We need our own quick change tool post for small lathes, 150 to 300 mm swing and about 750 W. The buyers are hobbyists and small repair shops who are tired of shimming tools. They already own AXA size holders, so it has to take those: 60 degree dovetail, 9.7 mm deep, and anywhere from 42.5 to 44 mm wide at the holder's floor depending on who made it. We want two stations at right angles, one for turning and one for facing and boring. Only one holder has to be tight at a time, and with the post released both must slide freely.

Locking is by hand, no spanner, in less than half a turn, and it stays locked when you let go. A normal 100 N pull has to hold the holder against a 1.5 kN downward cut, 30 mm out from the post. Some people will pull with 250 N, and nothing may break. A tool should come back to within 0.05 mm. The post must also clamp at any angle, and that setting must not move when tools are changed. Expect swarf, coolant and oily hands.

The post's body gets a 75 mm square on the top slide. Nothing may stand more than 125 mm above the slide or swing wider than 170 mm from the post's centre, and the lot should stay under 2.5 kg. T-slots differ from lathe to lathe, up to 42 mm wide and 10 mm high under lips of up to 10 mm. I want one version for all, and owners can do a little machining. Give them an M8 fixing for an indicator arm too. We'll sell 3,000 a year at a middling price, so watch the cost. We have the usual machine shop with saws, CNC lathes, mills and grinders, plus outside heat treatment, plating, forging, casting, sheet metal, springs and plastics.

The designer's answer:

**What the holder and the cut ask for**

1. **Dovetail.** I make it 42.2 mm wide to its sharp corners, 0.3 under the narrowest holder, and 9.8 deep, so a 9.7 holder clears the core by 0.1. A holder locks when it is pushed outward until both flanks bind. For a 42.5 holder that takes 0.15 / tan 30° = 0.26 mm, for a 44 holder 0.9 / tan 30° = 1.56 mm. The lock must cover that whole range.

2. **Force.** The holder's height nut passes the downward cut to the top of the body. What is left is tipping: 1.5 kN × 30 mm = 45 N m. The body is 57 high and the push acts at mid-height, so the flanks reach about 28 mm above and below it. The push must be at least 45 / 0.028 = 1.6 kN.

**Pushing a holder out by hand**

3. **Piston or wedge.** A sliding wedge grips along more of the dovetail and would probably repeat better. But each station then needs a long taper ground to match the body, and a drive to lift it. A piston needs a round cross bore and a turned part. At a middling price I take the piston, one per station.

4. **One eccentric for both.** A single cam in the middle of the body drives both pistons. Its track is 31.5 mm across and 1.1 off centre, so each piston moves 2.2 mm: from 0.35 under the dovetail's face to 1.85 proud. With a throw of 1.0 and the same deepest position the pad would reach 1.65, and with every part at its worst limit only 1.49, short of the 1.56 that a 44 holder needs. With 1.3 the lobe would no longer pass down the 34 mm bore.

5. **Lobe under the lever.** The lever then works the same either way round. Over the plain corner it leaves both pads 0.03 under their faces. Counted from a pad's deepest position, a 42.5 holder is tight after 64 degrees and a 44 after 137.

6. **Hand force.** The middle of the knob is 134 mm from the axis, so 100 N gives 13.4 N m. With friction of 0.12 the push is 13.4 / (0.98 + 0.12 × 15.3 + 0.12 × 17) mm = 2.8 kN. I count on 2.0. The cam stays locked while friction is above 1.1 / (15.75 + 17) = 0.034.

7. **Hard contacts.** With a 44 holder and every part at its worst limit, a 250 N pull puts 33.5 / (0.52 + 0.12 × 16.7 + 0.12 × 17) mm = 7.3 kN on a contact line 11 mm long, or about 1,250 MPa. The cam's shank is therefore induction hardened and the pistons (16MnCr5) are case hardened.

8. **Pads.** To spread the push over more of the holder, each piston carries a hardened pad of 20.5 × 30 × 5.15 mm. A 5 mm pad would reach 1.7, and the parts' worst limits can take 0.16 of that, which leaves 1.54, just short for a 44 holder. The extra 0.15 makes it 1.69. A pocket in the dovetail stops it turning.

**Clamping the post without clamping the cam**

9. **A sleeve through the cam.** The stud has to pass through the middle. At 100 N m an M14 nut pulls 100 / (0.2 × 14 mm) = 36 kN. If it pressed on the cam, friction at the cam's top and foot would be about 0.12 × 36 kN × (11 + 12) mm = 100 N m, and a hand could not turn it. So the nut bears on a sleeve that stands on the floor of the body's bore. Its top is 0.4 above the hub, and its head holds the cam down with 0.25 end play.

10. **Sizes from the inside out.** M14 stud, 14.5 hole, 23 sleeve, 23.5 cam bore, 34 body bore, 54 square core with 10 mm walls. The cam's wall is 2.9 at the heel and 2.5 in the grinding reliefs there, the price of a small post.

11. **Holding the angle.** Only friction under the body resists swivelling: 36 kN × 0.12 × some 20 mm = 86 N m, against 34 N m from a 250 N pull on the lever.

12. **Anchor.** A set of finished T-nuts would never cover every lathe. I supply one soft C45 blank, 46.5 × 60 × 11, which the owner mills to the slot. The 121 mm stud still fills the nut over 10 mm lips.

**A lever that does not snap at its thread**

13. An M8 neck of 6.4 mm carrying a 250 N pull alone would see 29.4 N m / 25.7 mm³ = 1,140 MPa. So the plain 12 mm rod sits 4 mm deep in a socket in the hub and is drawn onto its floor. The rod's worst section, at the spanner flats, sees about 180 MPa. The lever rises 15 degrees, which lets the socket stand square to the hub's cone.

**Making 3,000 a year**

- **Body:** 42CrMo4, sawn from square bar, milled, hardened to 42 HRC, blackened, ground. A forging saves no machining, since every face is cut anyway. The dovetail roots need grinding reliefs, the pad pockets round corners.
- **Cam:** turned from toughened 42CrMo4, the track in offset jaws, then hardened, ground and plated. It needs reliefs beside the ground faces.
- **Sleeve, stud, lever:** turned from toughened 42CrMo4 and blackened. The sleeve's two shoulders are cut in one chucking, because they set the end play.
- **Pistons:** turned, case hardened, ground.
- **Pads:** 42CrMo4 flat bar, milled, hardened, ground to thickness.
- **Flange nut:** C45, turned, hexagon milled clear of the flange, toughened.
- **T-nut blank:** milled from flat bar and left soft.
- **Knob:** pressed in phenolic, parted at its largest rim.
- **Bought or ordered:** M5 × 10 low-head screws (DIN 6912) and return springs in 0.8 mm wire.

**Putting it together**

1. Put a spring on each greased piston and feed it into its cross bore from inside the main bore. Draw it outward with a temporary screw.
2. Lower the greased cam in and release the pistons onto the track.
3. Fit the pads and their screws with thread lock.
4. Pass the sleeve through the cam and tighten it to 40 N m on thread lock.
5. Screw in the lever to 20 N m, then the knob, both with thread lock.
6. Screw the stud into the plate, lower the post over it and add the nut.

**Check against the brief**

- AXA holders, 42.5 to 44 wide: met by calculation. The locking range runs to 1.85 mm against 1.56 needed, and to 1.85 - 0.16 = 1.69 with every part at its worst limit. A 44 holder is still to be tested.
- Two stations at right angles, both free when released: met, pads 0.03 under. At the worst limits I estimate 0.13 proud, still free within the narrowest holder's 0.26 of play.
- Under half a turn: met, 137 degrees at most at nominal sizes and 152 at the worst limits.
- Stays locked: met by calculation, down to friction of 0.034.
- 1.5 kN cut at a 100 N pull: 2.0 kN × 28 mm = 56 N m against 45; to be tested.
- 250 N pull: 180 MPa in the lever's rod. I estimate up to 610 MPa in its neck, mostly from tightening, and 380 in the cam's thin wall, against a yield of at least 750 in the lever's 12 mm bar and 650 in the cam; to be tested. The neck's 140 MPa in hand may not cover the scatter in tightening, which must be worked out, and a stronger bar chosen if it falls short.
- Return within 0.05 mm: to be tested.
- Any angle, undisturbed by tool changes: 86 N m against 34 by calculation at 100 N m on the nut, but open until a thinned plate is shown to stand that pull.
- Swarf, coolant and oily hands: not shown for swarf and coolant. Trials must tell whether a yearly wash is enough or the hub and pads need seals. An oily hand pulls across the knob, not along it, so it needs little grip.
- 75 mm square: met, 63.8, or 65.7 with a pad fully out.
- 125 mm height: met, about 113 at the knob.
- 170 mm swing: met, about 153.
- Under 2.5 kg: met, 2.25.
- T-slots: met for size, 46.5 × 11 against 42 × 10. Every owner therefore has to thin the plate and shorten the stud's foot by as much. How much pull a thinned plate stands is to be tested, and a least thickness set from it.
- M8 fixing: met, a blind hole in a plain side.
- Cost: not costed; parts and outside work must be priced before release.

Weak spots that stay open:

- The piston's guide is only 7.6 mm long, so it can tilt by up to about 0.2 degrees. If tools don't return within 0.05 mm, it must be longer.
- With a 44 holder and every part at its worst limit the lever stops 28 degrees from the dovetail, by my estimate some 3 mm from the height nut. This must be measured on real holders; if it touches or pinches, wide holders need a thicker pad.
- Undoing the nut drags on the sleeve, which relies on its shoulder and thread lock. If it turns in trials, it needs a pin.
- There are no seals, so swarf has to be washed out about once a year, and the cam and pistons oiled afterwards, since their grease goes with it.

design.py (build123d, millimetres) builds the pieces and their assembly, and ends with product, the parts list, where each made piece names the folder of its shop programs. Its other words: bodies: what moves as one, the first standing still; joins: how the copies of a body hold; joints: a tree, each at 0 in the pose drawn; holds_by: the pair that keeps a setting, or hand, or load; followers: pushed along until they touch; springs: their two ends; order: each copy with the way it comes from, and how far; show: about six seconds of the product at work; stands: false if it is held, hung or bolted down; mounted: what a wall, door or bench holds; part_of: the larger machine; yearly: how many are made in a year; spec: the ratings, loads, sizes and flows of such a product; aside: pushed off its place meanwhile; tolerances: datums, sizes and fits that matter, by piece.

FILE: design.py
"""Piston-type quick change tool post, size AXA."""
from math import cos, radians, tan

from build123d import *


EDGE, BREAK = 0.5, 0.25  # usual chamfer, and broken edge
POINT = 118  # drill point

# T-nut blank, which the buyer mills to the lathe's slot
PLATE_W, PLATE_L, PLATE_T = 46.5, 60, 11

# Body
CORE, BODY_H, BODY_EDGE = 54, 57, 0.6
HOLDER_W, DOVE_DEPTH, DOVE_ANGLE = 42.5, 9.8, 60  # AXA dovetail; the holder's is 42.5 wide at its floor and 9.7 deep
DOVE_W = HOLDER_W - 0.3  # to the sharp corners, with play for the holder to slide on
DOVE_TIPS = 39.5
FACE = CORE / 2 + DOVE_DEPTH
FLANK = tan(radians(90 - DOVE_ANGLE))
ROOT = DOVE_W / 2 - DOVE_DEPTH * FLANK
ROOT_H = 1.6  # grinding relief
CHANNEL_W, CHANNEL_DEPTH = 24, 0.5
STATIONS = (180, 90)  # the turning and the boring dovetail
SIDE_M, SIDE_Y = 8, -18
SIDE_TAP, SIDE_DRILL = 10, 14  # depths
BORE_D, FLOOR, RELIEF_D, RELIEF_W = 34, 12, 34.6, 1.5
PISTON_Z = BODY_H / 2
GUIDE_D, SEAT_D, SEAT = 12, 16, 23.5  # piston bore; spring seat and its distance from the axis
POCKET_PLAY, POCKET_DEPTH = 0.2, 5.7  # depth

# Cam, from its foot on the floor of the bore
HUB_D, HUB_H, HUB_GAP, SKIRT_H, HUB_ROUND = 52, 18.5, 1.5, 3.5, 1.5
RISE = 15  # of the lever, square to the hub's cone
HUB_Z = BODY_H - FLOOR + HUB_GAP
CAM_H = HUB_Z + HUB_H
HUB_TOP_D = HUB_D - 2 * (HUB_H - SKIRT_H) * tan(radians(RISE))
JOURNAL_D = BORE_D - 0.04
UNDERCUT_W, UNDERCUT_DEPTH, UNDERCUT_R = 2, 0.4, 0.5  # grinding reliefs of cam and piston, and the radius of the lever's necks
# The lobe lies under the lever, so either way round a holder is tight before the lever nears its height screw
TRACK_D, TRACK_W, THROW = 31.5, 17, 1.1  # self-locking eccentric
TRACK_Z = PISTON_Z - FLOOR - TRACK_W / 2
TRACK_AT = (THROW, 0, 0)
CAM_BORE, RECESS_D, RECESS_DEPTH = 23.5, 26, 4
SOCKET_D, SOCKET_DEPTH, SOCKET_TAP = 12, 4, 12  # holds the lever's plain rod ahead of its thread, depths
SOCKET = Location((24.4, 0, HUB_Z + 9.5), (0, 90 - RISE, 0)) * Pos(Z=-SOCKET_DEPTH)  # the lever's seat

# Sleeve, from its shoulder on the floor of the bore
END_PLAY, PROUD = 0.25, 0.4  # the nut bears on the sleeve and leaves the cam free
SLEEVE_H = CAM_H + PROUD
SLEEVE_HEAD_D, SLEEVE_HEAD_Z = 25.4, CAM_H - RECESS_DEPTH + END_PLAY
SLEEVE_D, SLEEVE_BORE = 23, 14.5
SLEEVE_M, SLEEVE_TAIL = 20, FLOOR - EDGE  # the thread only retains, the shoulder takes the nut's load
SLOT_W, SLOT_DEPTH = 4, 2  # for the key that tightens it, depth

# Piston, spring and pad
PAD_W, PAD_H, PAD_R = 20.5, 30, 5
PAD_T, PAD_SUNK = 5.15, 0.35  # thickness, and depth under the face at the cam's heel
SCREW_M, SCREW_L, SCREW_HEAD_D, SCREW_HEAD_H, SCREW_KEY = 5, 10, 8.5, 3.5, 4  # DIN 6912 M5x10, length and head height
PAD_HOLE, PAD_CBORE, PAD_CBORE_DEPTH = 5.3, 10, 3.8  # ISO 273 fine, hole and depth
HEEL = TRACK_D / 2 - THROW
PISTON_L = FACE - PAD_SUNK - PAD_T - HEEL
PISTON_D, PISTON_HEAD_D, PISTON_HEAD_H = GUIDE_D - 0.01, 15.8, 1.5  # ground to its honed bore
PISTON_FACE_D = 11  # the cam bears over the shank, and the rim takes only the spring
PISTON_TAP, PISTON_DRILL, PISTON_EDGE = 10.5, 12.5, 0.3
WIRE, SPRING_D, SPRING_COILS, SPRING_FREE = 0.8, 14.2, 2, 16

# Lever and knob
LEVER_D, LEVER_L, LEVER_M = SOCKET_D - 0.02, 101, 8  # bright bar 12 h9
LEVER_ROOT, LEVER_TIP = 8, 19  # threaded ends, the one in the knob
FLATS, FLATS_Z, FLATS_L = 10, 9, 10
KNOB_L, KNOB_D, KNOB_NECK_D, KNOB_END_D, KNOB_CAP, KNOB_ROUND = 33, 25, 20.5, 21, 4, 1
KNOB_HOLE = 20

# Stud and flange nut, M14 x 1.5
STUD_M, STUD_L, STUD_EDGE = 14, 121, 1.1
STUD_TOP, STUD_FOOT = 38, PLATE_T - EDGE  # threads; the foot jams on its run-out, flush with the plate's underside
CENTRE_D, CENTRE_MOUTH, CENTRE_DEPTH = 2, 4, 4  # depth
NUT_AF, NUT_H, NUT_D, NUT_BEVEL = 22, 18.5, 25.4, 30
FLANGE_D, FLANGE_H, FLANGE_FILLET, HEX_Z = 31, 5.5, 1, 6.5

PITCH = {5: 0.8, 8: 1.25, 14: 1.5, 20: 1.5}
TAP_DRILL = {5: 4.2, 8: 6.8, 14: 12.5, 20: 18.5}
THREAD_RELIEF = {8: (6.4, 2), 20: (18, 3)}  # diameter and width

HAND_N, CUT_N, NUT_N = 250, 1500, 36000  # a full pull on the knob, the cut, and the nut at 100 N m
CLAMP_N = 2000  # at the pad, for 100 N on the knob

BODY_AT, LEVER_AT, NUT_AT = -90, 110, 45
PISTONS_AT = [BODY_AT + a for a in STATIONS]
PISTON_X = {a: TRACK_D / 2 + THROW * cos(radians(LEVER_AT - a)) for a in PISTONS_AT}
SPRING_L = [SEAT - PISTON_HEAD_H - x for x in PISTON_X.values()]
OPEN = sum(PISTONS_AT) / 2 + 180 - LEVER_AT  # the swing to the plain corner, where both pads lie under their faces
CAM_Z, AXIS_Z = PLATE_T + FLOOR, PLATE_T + PISTON_Z

ON_END = (Align.CENTER, Align.CENTER, Align.MIN)


def station(angle, x, z=PISTON_Z):
    """The plane across a piston's axis, x from the post's axis: z points out, y up."""
    out = Vector(1, 0, 0).rotate(Axis.Z, angle)
    return Plane(out * x + Vector(0, 0, z), x_dir=out.rotate(Axis.Z, 90), z_dir=out)


def body_outline():
    """The corners of the body, clockwise from above."""
    h, c, tip = CORE / 2, BODY_EDGE, DOVE_TIPS / 2
    half = [(h, ROOT), (h + ROOT_H, ROOT), (h + ROOT_H, ROOT + ROOT_H * FLANK), (h + (tip - ROOT) / FLANK, tip),
            (FACE, tip), (FACE, CHANNEL_W / 2), (FACE - CHANNEL_DEPTH, CHANNEL_W / 2)]
    dovetail = half + [(x, -y) for x, y in reversed(half)]
    return [Vector(p).rotate(Axis.Z, a) for a in (270, 180, 90, 0)
            for p in [(h, h - c), *(dovetail if a in STATIONS else []), (h, c - h)]]


def threaded_end(m, shoulder, end):
    """Half section of a threaded spigot, from the relief at its shoulder to its chamfered end."""
    (neck, width), way, r = THREAD_RELIEF[m], 1 if end > shoulder else -1, m / 2
    c = r - neck / 2
    return [(r - c, shoulder), (r - c, shoulder + way * width), (r, shoulder + way * width), (r, end - way * c), (r - c, end)]


def tapped_hole(m, thread, drilled):
    """The room of a blind tapped hole, from z = 0 down."""
    r, core = m / 2, TAP_DRILL[m] / 2
    with BuildPart(mode=Mode.PRIVATE) as hole:
        with BuildSketch(Plane.XZ):
            Polygon((0, 0), (0, -drilled - core / tan(radians(POINT / 2))), (core, -drilled), (core, -thread),
                    (r, -thread), (r, -EDGE), (r + EDGE, 0), align=None)
        revolve(axis=Axis.Z)
    return hole.part


def make_body():
    side_hole = Plane((CORE / 2, SIDE_Y, PISTON_Z), z_dir=(1, 0, 0)) * tapped_hole(SIDE_M, SIDE_TAP, SIDE_DRILL)
    with BuildPart() as body:
        with BuildSketch():
            Polygon(*reversed(body_outline()), align=None)
        extrude(amount=BODY_H)
        with Locations((0, 0, BODY_H)):
            Hole(BORE_D / 2, BODY_H - FLOOR)
        levels = body.edges().group_by(Axis.Z)
        chamfer(levels[0] + levels[-1], BODY_EDGE)
        Hole(SLEEVE_M / 2)
        with Locations((0, 0, FLOOR)):
            Cylinder(RELIEF_D / 2, RELIEF_W, align=ON_END, mode=Mode.SUBTRACT)
        for angle in STATIONS:
            with BuildSketch(station(angle, FACE)):
                RectangleRounded(PAD_W + 2 * POCKET_PLAY, PAD_H + 2 * POCKET_PLAY, PAD_R + POCKET_PLAY)
            extrude(amount=-POCKET_DEPTH, mode=Mode.SUBTRACT)
            with Locations(station(angle, 0)):
                Cylinder(GUIDE_D / 2, FACE, align=ON_END, mode=Mode.SUBTRACT)
                Cylinder(SEAT_D / 2, SEAT, align=ON_END, mode=Mode.SUBTRACT)
        add(side_hole, mode=Mode.SUBTRACT)
    return body.part


def make_cam():
    r = JOURNAL_D / 2
    with BuildPart() as cam:
        with BuildSketch(Plane.XZ) as section:
            Polygon((0, 0), (r - EDGE, 0), (r, EDGE), (r, HUB_Z), (HUB_D / 2, HUB_Z), (HUB_D / 2, HUB_Z + SKIRT_H),
                    (HUB_TOP_D / 2, CAM_H), (0, CAM_H), align=None)
            fillet(section.vertices().group_by(Axis.Y)[-1].sort_by(Axis.X)[-1], HUB_ROUND)
            with Locations((r - UNDERCUT_DEPTH, HUB_Z - UNDERCUT_W)):
                RectangleRounded(r, UNDERCUT_W, UNDERCUT_R, align=Align.MIN, mode=Mode.SUBTRACT)
        revolve(axis=Axis.Z)
        with BuildSketch(Plane(TRACK_AT, x_dir=(1, 0, 0), z_dir=(0, -1, 0))):
            with Locations((TRACK_D / 2, TRACK_Z)):
                Rectangle(r, TRACK_W, align=Align.MIN)
                with Locations((-UNDERCUT_DEPTH, 0), (-UNDERCUT_DEPTH, TRACK_W - UNDERCUT_W)):
                    RectangleRounded(r, UNDERCUT_W, UNDERCUT_R, align=Align.MIN)
        revolve(axis=Axis(TRACK_AT, (0, 0, 1)), mode=Mode.SUBTRACT)
        with Locations((0, 0, CAM_H)):
            CounterBoreHole(CAM_BORE / 2, RECESS_D / 2, RECESS_DEPTH)
        with Locations(SOCKET * Pos(Z=SOCKET_DEPTH)):
            CounterBoreHole(LEVER_M / 2, SOCKET_D / 2, SOCKET_DEPTH, SOCKET_DEPTH + SOCKET_TAP)
    return cam.part


def make_sleeve():
    with BuildPart() as sleeve:
        with BuildSketch(Plane.XZ) as section:
            Polygon((0, -SLEEVE_TAIL), *reversed(threaded_end(SLEEVE_M, 0, -SLEEVE_TAIL)), (SLEEVE_D / 2, 0), (SLEEVE_D / 2, SLEEVE_HEAD_Z),
                    (SLEEVE_HEAD_D / 2, SLEEVE_HEAD_Z), (SLEEVE_HEAD_D / 2, SLEEVE_H), (0, SLEEVE_H), align=None)
            chamfer(section.vertices().group_by(Axis.Y)[-1].sort_by(Axis.X)[-1], EDGE)
        revolve(axis=Axis.Z)
        Hole(SLEEVE_BORE / 2)
        with BuildSketch(Plane.XY.offset(SLEEVE_H)):
            Rectangle(RECESS_D, SLOT_W)
        extrude(amount=-SLOT_DEPTH, mode=Mode.SUBTRACT)
    return sleeve.part


def make_piston():
    r, head = PISTON_D / 2, PISTON_HEAD_D / 2
    screw_hole = Pos(Z=PISTON_L) * tapped_hole(SCREW_M, PISTON_TAP, PISTON_DRILL)
    with BuildPart() as piston:
        with BuildSketch(Plane.XZ):
            Polygon((0, 0), (PISTON_FACE_D / 2, 0), (head, EDGE), (head, PISTON_HEAD_H), (r, PISTON_HEAD_H),
                    (r, PISTON_L - PISTON_EDGE), (r - PISTON_EDGE, PISTON_L), (0, PISTON_L), align=None)
            with Locations((r - UNDERCUT_DEPTH, PISTON_HEAD_H)):
                RectangleRounded(head, UNDERCUT_W, UNDERCUT_R, align=Align.MIN, mode=Mode.SUBTRACT)
        revolve(axis=Axis.Z)
        add(screw_hole, mode=Mode.SUBTRACT)
    return piston.part


def make_spring(length=SPRING_L[0]):
    with BuildPart() as spring:
        Cylinder(SPRING_D / 2, length, align=ON_END)
        Hole(SPRING_D / 2 - WIRE)
    return spring.part


def make_second_spring():
    """The same spring, less compressed."""
    return make_spring(SPRING_L[1])


def make_pad():
    with BuildPart() as pad:
        with BuildSketch():
            RectangleRounded(PAD_W, PAD_H, PAD_R)
        extrude(amount=PAD_T)
        chamfer(pad.edges().group_by(Axis.Z)[-1], EDGE)
        with Locations((0, 0, PAD_T)):
            CounterBoreHole(PAD_HOLE / 2, PAD_CBORE / 2, PAD_CBORE_DEPTH)
        mouth, corner = pad.edges().filter_by(Plane.XY).group_by(Axis.Z)[1].sort_by(SortBy.RADIUS)
        fillet(corner, UNDERCUT_R)
        chamfer(mouth, BREAK)  # clears the fillet under the screw's head
    return pad.part


def make_pad_screw():
    with BuildPart() as screw:
        Cylinder(SCREW_HEAD_D / 2, SCREW_HEAD_H, align=ON_END)
        with Locations((0, 0, -SCREW_L)):
            Cylinder(SCREW_M / 2, SCREW_L, align=ON_END)
        rims = screw.edges().group_by(Axis.Z)
        chamfer(rims[0] + rims[-1], EDGE)
        with BuildSketch(Plane.XY.offset(SCREW_HEAD_H)):
            RegularPolygon(SCREW_KEY / 2, 6, major_radius=False)
        extrude(amount=-SCREW_HEAD_H / 2, mode=Mode.SUBTRACT)
    return screw.part


def make_lever():
    with BuildPart() as lever:
        with BuildSketch(Plane.XZ) as section:
            Polygon((0, -LEVER_ROOT), *reversed(threaded_end(LEVER_M, 0, -LEVER_ROOT)), (LEVER_D / 2, 0), (LEVER_D / 2, LEVER_L),
                    *threaded_end(LEVER_M, LEVER_L, LEVER_L + LEVER_TIP), (0, LEVER_L + LEVER_TIP), align=None)
            fillet(section.vertices().group_by(Axis.X)[1].sort_by(Axis.Y)[1:-1], UNDERCUT_R)
            chamfer(section.vertices().group_by(Axis.X)[-1], BREAK)
        revolve(axis=Axis.Z)
        with BuildSketch(Plane.XY.offset(FLATS_Z)):
            Circle(LEVER_D)
            Rectangle(FLATS, LEVER_D + 1, mode=Mode.SUBTRACT)
        extrude(amount=FLATS_L, mode=Mode.SUBTRACT)
    return lever.part


def make_knob():
    with BuildPart() as knob:
        with BuildSketch(Plane.XZ):
            Polygon((0, 0), (KNOB_NECK_D / 2, 0), (KNOB_D / 2, KNOB_L - KNOB_CAP), (KNOB_END_D / 2, KNOB_L), (0, KNOB_L), align=None)
        revolve(axis=Axis.Z)
        fillet(knob.edges().group_by(Axis.Z)[-1], KNOB_ROUND)
        Cylinder(LEVER_M / 2, KNOB_HOLE, align=ON_END, mode=Mode.SUBTRACT)
    return knob.part


def make_stud():
    with BuildPart() as stud:
        Cylinder(STUD_M / 2, STUD_L, align=ON_END)
        chamfer(stud.edges().filter_by(GeomType.CIRCLE), STUD_EDGE)
        with Locations((0, 0, STUD_L)):
            CounterSinkHole(CENTRE_D / 2, CENTRE_MOUTH / 2, CENTRE_DEPTH, 60)
    return stud.part


def make_flange_nut():
    crown = NUT_AF / 2 - EDGE
    with BuildPart() as nut:
        with BuildSketch(Plane.XZ) as section:
            Polygon((STUD_M / 2, 0), (FLANGE_D / 2, 0), (FLANGE_D / 2, FLANGE_H), (NUT_D / 2, FLANGE_H),
                    (NUT_D / 2, NUT_H - (NUT_D / 2 - crown) * tan(radians(NUT_BEVEL))), (crown, NUT_H), (STUD_M / 2, NUT_H), align=None)
            fillet(section.vertices().group_by(Axis.Y)[1].sort_by(Axis.X)[0], FLANGE_FILLET)
            rings = section.vertices().group_by(Axis.X)
            chamfer(rings[0] + rings[-1], EDGE)
        revolve(axis=Axis.Z)
        with BuildSketch(Plane.XY.offset(HEX_Z)):
            Circle(FLANGE_D / 2)
            RegularPolygon(NUT_AF / 2, 6, major_radius=False, mode=Mode.SUBTRACT)
        extrude(amount=NUT_H, mode=Mode.SUBTRACT)
    return nut.part


def make_t_nut_plate():
    with BuildPart() as plate:
        Box(PLATE_W, PLATE_L, PLATE_T, align=ON_END)
        chamfer(plate.edges().filter_by(Axis.Z), EDGE)
        Hole(STUD_M / 2)
        chamfer(plate.edges().filter_by(Plane.XY), EDGE)
    return plate.part


if __name__ == "__main__":
    cam_place = Location((0, 0, CAM_Z), (0, 0, LEVER_AT))
    pistons = [station(a, x, AXIS_Z).location for a, x in PISTON_X.items()]
    assembly = Compound(children=[
        Location((0, 0, PLATE_T), (0, 0, BODY_AT)) * make_body(),  # Body-1
        Location((0, 0, 0), (0, 0, BODY_AT)) * make_t_nut_plate(),  # T nut plate-1
        Location((0, 0, 0)) * make_stud(),  # Stud-1
        Location((0, 0, CAM_Z)) * make_sleeve(),  # Sleeve-1
        Location((0, 0, CAM_Z + SLEEVE_H), (0, 0, NUT_AT)) * make_flange_nut(),  # Flange nut-1
        cam_place * make_cam(),  # Cam-1
        cam_place * SOCKET * make_lever(),  # Lever-1
        cam_place * SOCKET * Pos(Z=LEVER_L) * make_knob(),  # Knob-1
        *[place * make_piston() for place in pistons],  # Piston
        pistons[0] * Pos(Z=PISTON_HEAD_H) * make_spring(),  # Spring-1
        pistons[1] * Pos(Z=PISTON_HEAD_H) * make_second_spring(),  # Second spring-1
        *[place * Pos(Z=PISTON_L) * make_pad() for place in pistons],  # Pad
        *[place * Pos(Z=PISTON_L + PAD_T - PAD_CBORE_DEPTH) * make_pad_screw() for place in pistons],  # Pad screw
    ])


def thread(male, m, start, end):
    return {"male": male, "d": m, "pitch": PITCH[m], "from": list(start), "to": list(end)}


def axial_thread(male, m, z0, z1):
    return thread(male, m, (0, 0, z0), (0, 0, z1))


def outward(angle, x=1, z=0):
    return list(station(angle, x, z).origin)


def across(angle, x, side):
    return station(angle, x).from_local_coords((side, 0, 0))


def fit(at, size, **more):
    return {"at": list(at), "size": size, "ra": 0.4, **more}


def level(at, within, **more):
    return {"at": list(at), "place": within, **more}


SOCKET_THREAD = (SOCKET.position.X - CAM_BORE / 2) / cos(radians(RISE))
LEVER_NECK, SLEEVE_NECK = THREAD_RELIEF[LEVER_M][1], THREAD_RELIEF[SLEEVE_M][1]
NUMBERED = list(enumerate(PISTONS_AT, 1))
SPRINGS = {1: "Spring", 2: "Second spring"}
LEVER_WAY = list(Plane(SOCKET).z_dir.rotate(Axis.Z, LEVER_AT))
FLANKS = [across(a, FACE - DOVE_DEPTH / 2, side * (ROOT + DOVE_W / 2) / 2) for a in STATIONS for side in (1, -1)]
UP = [0, 0, 1]

# Datums, and the limits that set the running fits, the cam's end play and the depth of the pads
SHOULDER, COLLAR, LAND = (SLEEVE_M + SLEEVE_D) / 4, (CAM_BORE + SLEEVE_HEAD_D) / 4, (CHANNEL_W + DOVE_TIPS) / 4
LIMITS = {
    "Body": ([[BORE_D / 2, 0, 0], [0, -BORE_D / 2, PISTON_Z]],
             [fit((0, -BORE_D / 2, PISTON_Z), "H7"), *[level(at, 0.02, ra=0.8) for at in FLANKS],
              *[limit for a in STATIONS for limit in (
                  fit(across(a, CORE / 2, GUIDE_D / 2), "H6"), level(across(a, FACE, LAND), 0.03),
                  level(across(a, FACE - POCKET_DEPTH, SEAT_D / 2), 0.05), level(across(a, SEAT, SPRING_D / 2), 0.1))]]),
    "Cam": ([[RECESS_D / 2, 0, 0], [JOURNAL_D / 2, 0, TRACK_Z / 2]],
            [*[fit((JOURNAL_D / 2, 0, z), "h6") for z in (TRACK_Z / 2, HUB_Z - TRACK_Z)],
             fit((-HEEL, 0, PISTON_Z - FLOOR), "js8", position=0.05), fit((SOCKET * Pos(0, SOCKET_D / 2, SOCKET_DEPTH / 2)).position, "H8", ra=1.6),
             level((COLLAR, 0, CAM_H - RECESS_DEPTH), 0.05), level((FLANGE_D / 2, 0, CAM_H), 0.05)]),
    "Sleeve": ([[0, SHOULDER, 0]], [level((0, COLLAR, SLEEVE_HEAD_Z), 0.03), level((0, SHOULDER, SLEEVE_H), 0.05)]),
    "Piston": ([[0, 0, 0]], [fit((PISTON_D / 2, 0, PISTON_L / 2), "h5"), level((SCREW_HEAD_D / 2, 0, PISTON_L), 0.03)]),
    "Lever": ([[FLATS / 2, 0, 0]], [fit((0, LEVER_D / 2, SOCKET_DEPTH / 2), [-0.023, 0.02], ra=1.6)]),
    "Pad": ([[0, PAD_CBORE, 0]], [level((0, PAD_CBORE, PAD_T), 0.02)]),
}

product = {
    "name": "Piston-type quick change tool post, size AXA",
    "yearly": 3000,
    "part_of": "lathe",
    "pieces": {
        "Body": {"folder": "body", "material": "alloy steel 42CrMo4", "finish": "blackened steel",
                 "threads": [axial_thread(False, SLEEVE_M, 0, FLOOR)]},
        "Cam": {"folder": "cam", "material": "alloy steel 42CrMo4", "finish": "satin chrome",
                "threads": [thread(False, LEVER_M, SOCKET.position, (SOCKET * Pos(Z=-SOCKET_THREAD)).position)]},
        "Sleeve": {"folder": "sleeve", "material": "alloy steel 42CrMo4", "finish": "blackened steel",
                   "threads": [axial_thread(True, SLEEVE_M, -SLEEVE_TAIL, -SLEEVE_NECK)]},
        "Piston": {"folder": "piston", "material": "case-hardening steel 16MnCr5", "finish": "steel"},
        "Spring": {"folder": "spring", "material": "spring steel", "finish": "steel"},
        "Second spring": {"folder": "second_spring", "material": "spring steel", "finish": "steel"},
        "Pad": {"folder": "pad", "material": "alloy steel 42CrMo4", "finish": "steel"},
        "Pad screw": {"bought": f"DIN 6912 M{SCREW_M}x{SCREW_L} low-head socket cap screw", "material": "steel", "finish": "blackened steel",
                      "grams": 2.5, "threads": [axial_thread(True, SCREW_M, 0, -SCREW_L)]},
        "Lever": {"folder": "lever", "material": "alloy steel 42CrMo4", "finish": "blackened steel",
                  "threads": [axial_thread(True, LEVER_M, -LEVER_ROOT, -LEVER_NECK),
                              axial_thread(True, LEVER_M, LEVER_L + LEVER_NECK, LEVER_L + LEVER_TIP)]},
        "Knob": {"folder": "knob", "material": "bakelite", "finish": "black plastic",
                 "threads": [axial_thread(False, LEVER_M, 0, KNOB_HOLE)]},
        "Stud": {"folder": "stud", "material": "alloy steel 42CrMo4", "finish": "blackened steel",
                 "threads": [axial_thread(True, STUD_M, 0, STUD_FOOT), axial_thread(True, STUD_M, STUD_L - STUD_TOP, STUD_L)]},
        "Flange nut": {"folder": "flange_nut", "material": "steel C45", "finish": "blackened steel",
                       "threads": [axial_thread(False, STUD_M, 0, NUT_H)]},
        "T nut plate": {"folder": "t_nut_plate", "material": "steel C45", "finish": "blackened steel",
                        "threads": [axial_thread(False, STUD_M, 0, PLATE_T)]},
    },
    "bodies": {"post": ["Body-1"], "cam": ["Cam-1", "Lever-1", "Knob-1"],
               **{f"piston {n}": [f"Piston-{n}", f"Pad-{n}", f"Pad screw-{n}"] for n, _ in NUMBERED}},
    "joints": [{"name": "lever", "type": "hinge", "on": "post", "moves": "cam", "at": [0, 0, AXIS_Z], "axis": UP,
                "holds_by": ["Cam-1", "Piston-1"]},
               *[{"name": f"piston {n}", "type": "slide", "on": "post", "moves": f"piston {n}", "at": outward(a, SEAT, AXIS_Z),
                  "axis": outward(a), "range": [HEEL - PISTON_X[a], HEEL + 2 * THROW - PISTON_X[a]]} for n, a in NUMBERED]],
    "followers": [{"joint": f"piston {n}", "between": [f"Piston-{n}", "Cam-1"], "toward": -1} for n, _ in NUMBERED],
    "springs": [{"copy": f"{SPRINGS[n]}-1", "from": ["post", outward(a, SEAT, AXIS_Z)],
                 "to": [f"piston {n}", outward(a, PISTON_X[a] + PISTON_HEAD_H, AXIS_Z)]} for n, a in NUMBERED],
    # The sleeve is tightened to 40 N m on thread lock, which holds it against the drag of the nut
    "joins": [["Sleeve-1", "Body-1", "glue"]],
    # The lever is tightened to 20 N m, which keeps its shoulder seated under a full pull
    # Cam and pistons go in greased; pad screws, lever and knob take removable thread lock
    "order": [
        {"put": ["Body-1"]},
        *[step for n, a in NUMBERED for step in (
            {"group": f"plunger {n}", "steps": [{"put": [f"Piston-{n}"]}, {"put": [f"{SPRINGS[n]}-1"], "from": outward(a), "travel": PISTON_L}]},
            {"put": [f"@plunger {n}"], "path": [outward(a, -PISTON_X[a] - PISTON_L / 2), [0, 0, BODY_H]]})],
        # Temporary screws draw the pistons aside, which also squeezes their springs
        {"put": ["Cam-1"], "from": UP, "travel": BODY_H,
         "aside": {f"Piston-{n}": outward(a, BORE_D / 2 - PISTON_X[a]) for n, a in NUMBERED}},
        *[{"put": [f"{piece}-{n}"], "from": outward(a), "travel": 20} for n, a in NUMBERED for piece in ("Pad", "Pad screw")],
        {"put": ["Sleeve-1"], "from": UP, "travel": 85},
        {"put": ["Lever-1"], "from": LEVER_WAY, "travel": 25},
        {"put": ["Knob-1"], "from": LEVER_WAY, "travel": 25},
        {"group": "anchor", "steps": [{"put": ["T nut plate-1"]}, {"put": ["Stud-1"], "from": UP, "travel": 15}]},
        {"put": ["@anchor"], "from": [0, 0, -1], "travel": STUD_L},
        {"put": ["Flange nut-1"], "from": UP, "travel": STUD_TOP},
    ],
    "show": [{"move": {"lever": angle}, "seconds": 1.5} for angle in (OPEN, 2 * OPEN, OPEN, 0)],
    "tolerances": {piece: {"general": "ISO 2768-mK", "datums": datums, "features": features} for piece, (datums, features) in LIMITS.items()},
    "stands": False,
    "mounted": ["T nut plate-1"],
    "spec": {
        "mates": [*[["Body-1", "AXA post", outward(a, CORE / 2, AXIS_Z), UP] for a in PISTONS_AT], ["Body-1", f"M{SIDE_M}"]],
        "work": [{"drive": "lever", "by": "hand", "out": f"piston {n}", "travel": 2 * THROW, "newtons": CLAMP_N} for n, _ in NUMBERED],
        # The cut acts through a holder, some 30 mm further out than here
        "loads": [{"joint": "lever", "newtons": HAND_N}, {"on": "Sleeve-1", "newtons": NUT_N, "way": [0, 0, -1]},
                  {"on": "Body-1", "newtons": CUT_N, "way": [0, 0, -1], "at": outward(PISTONS_AT[0], FACE, PLATE_T + BODY_H)}],
        "grams": 2250},
}
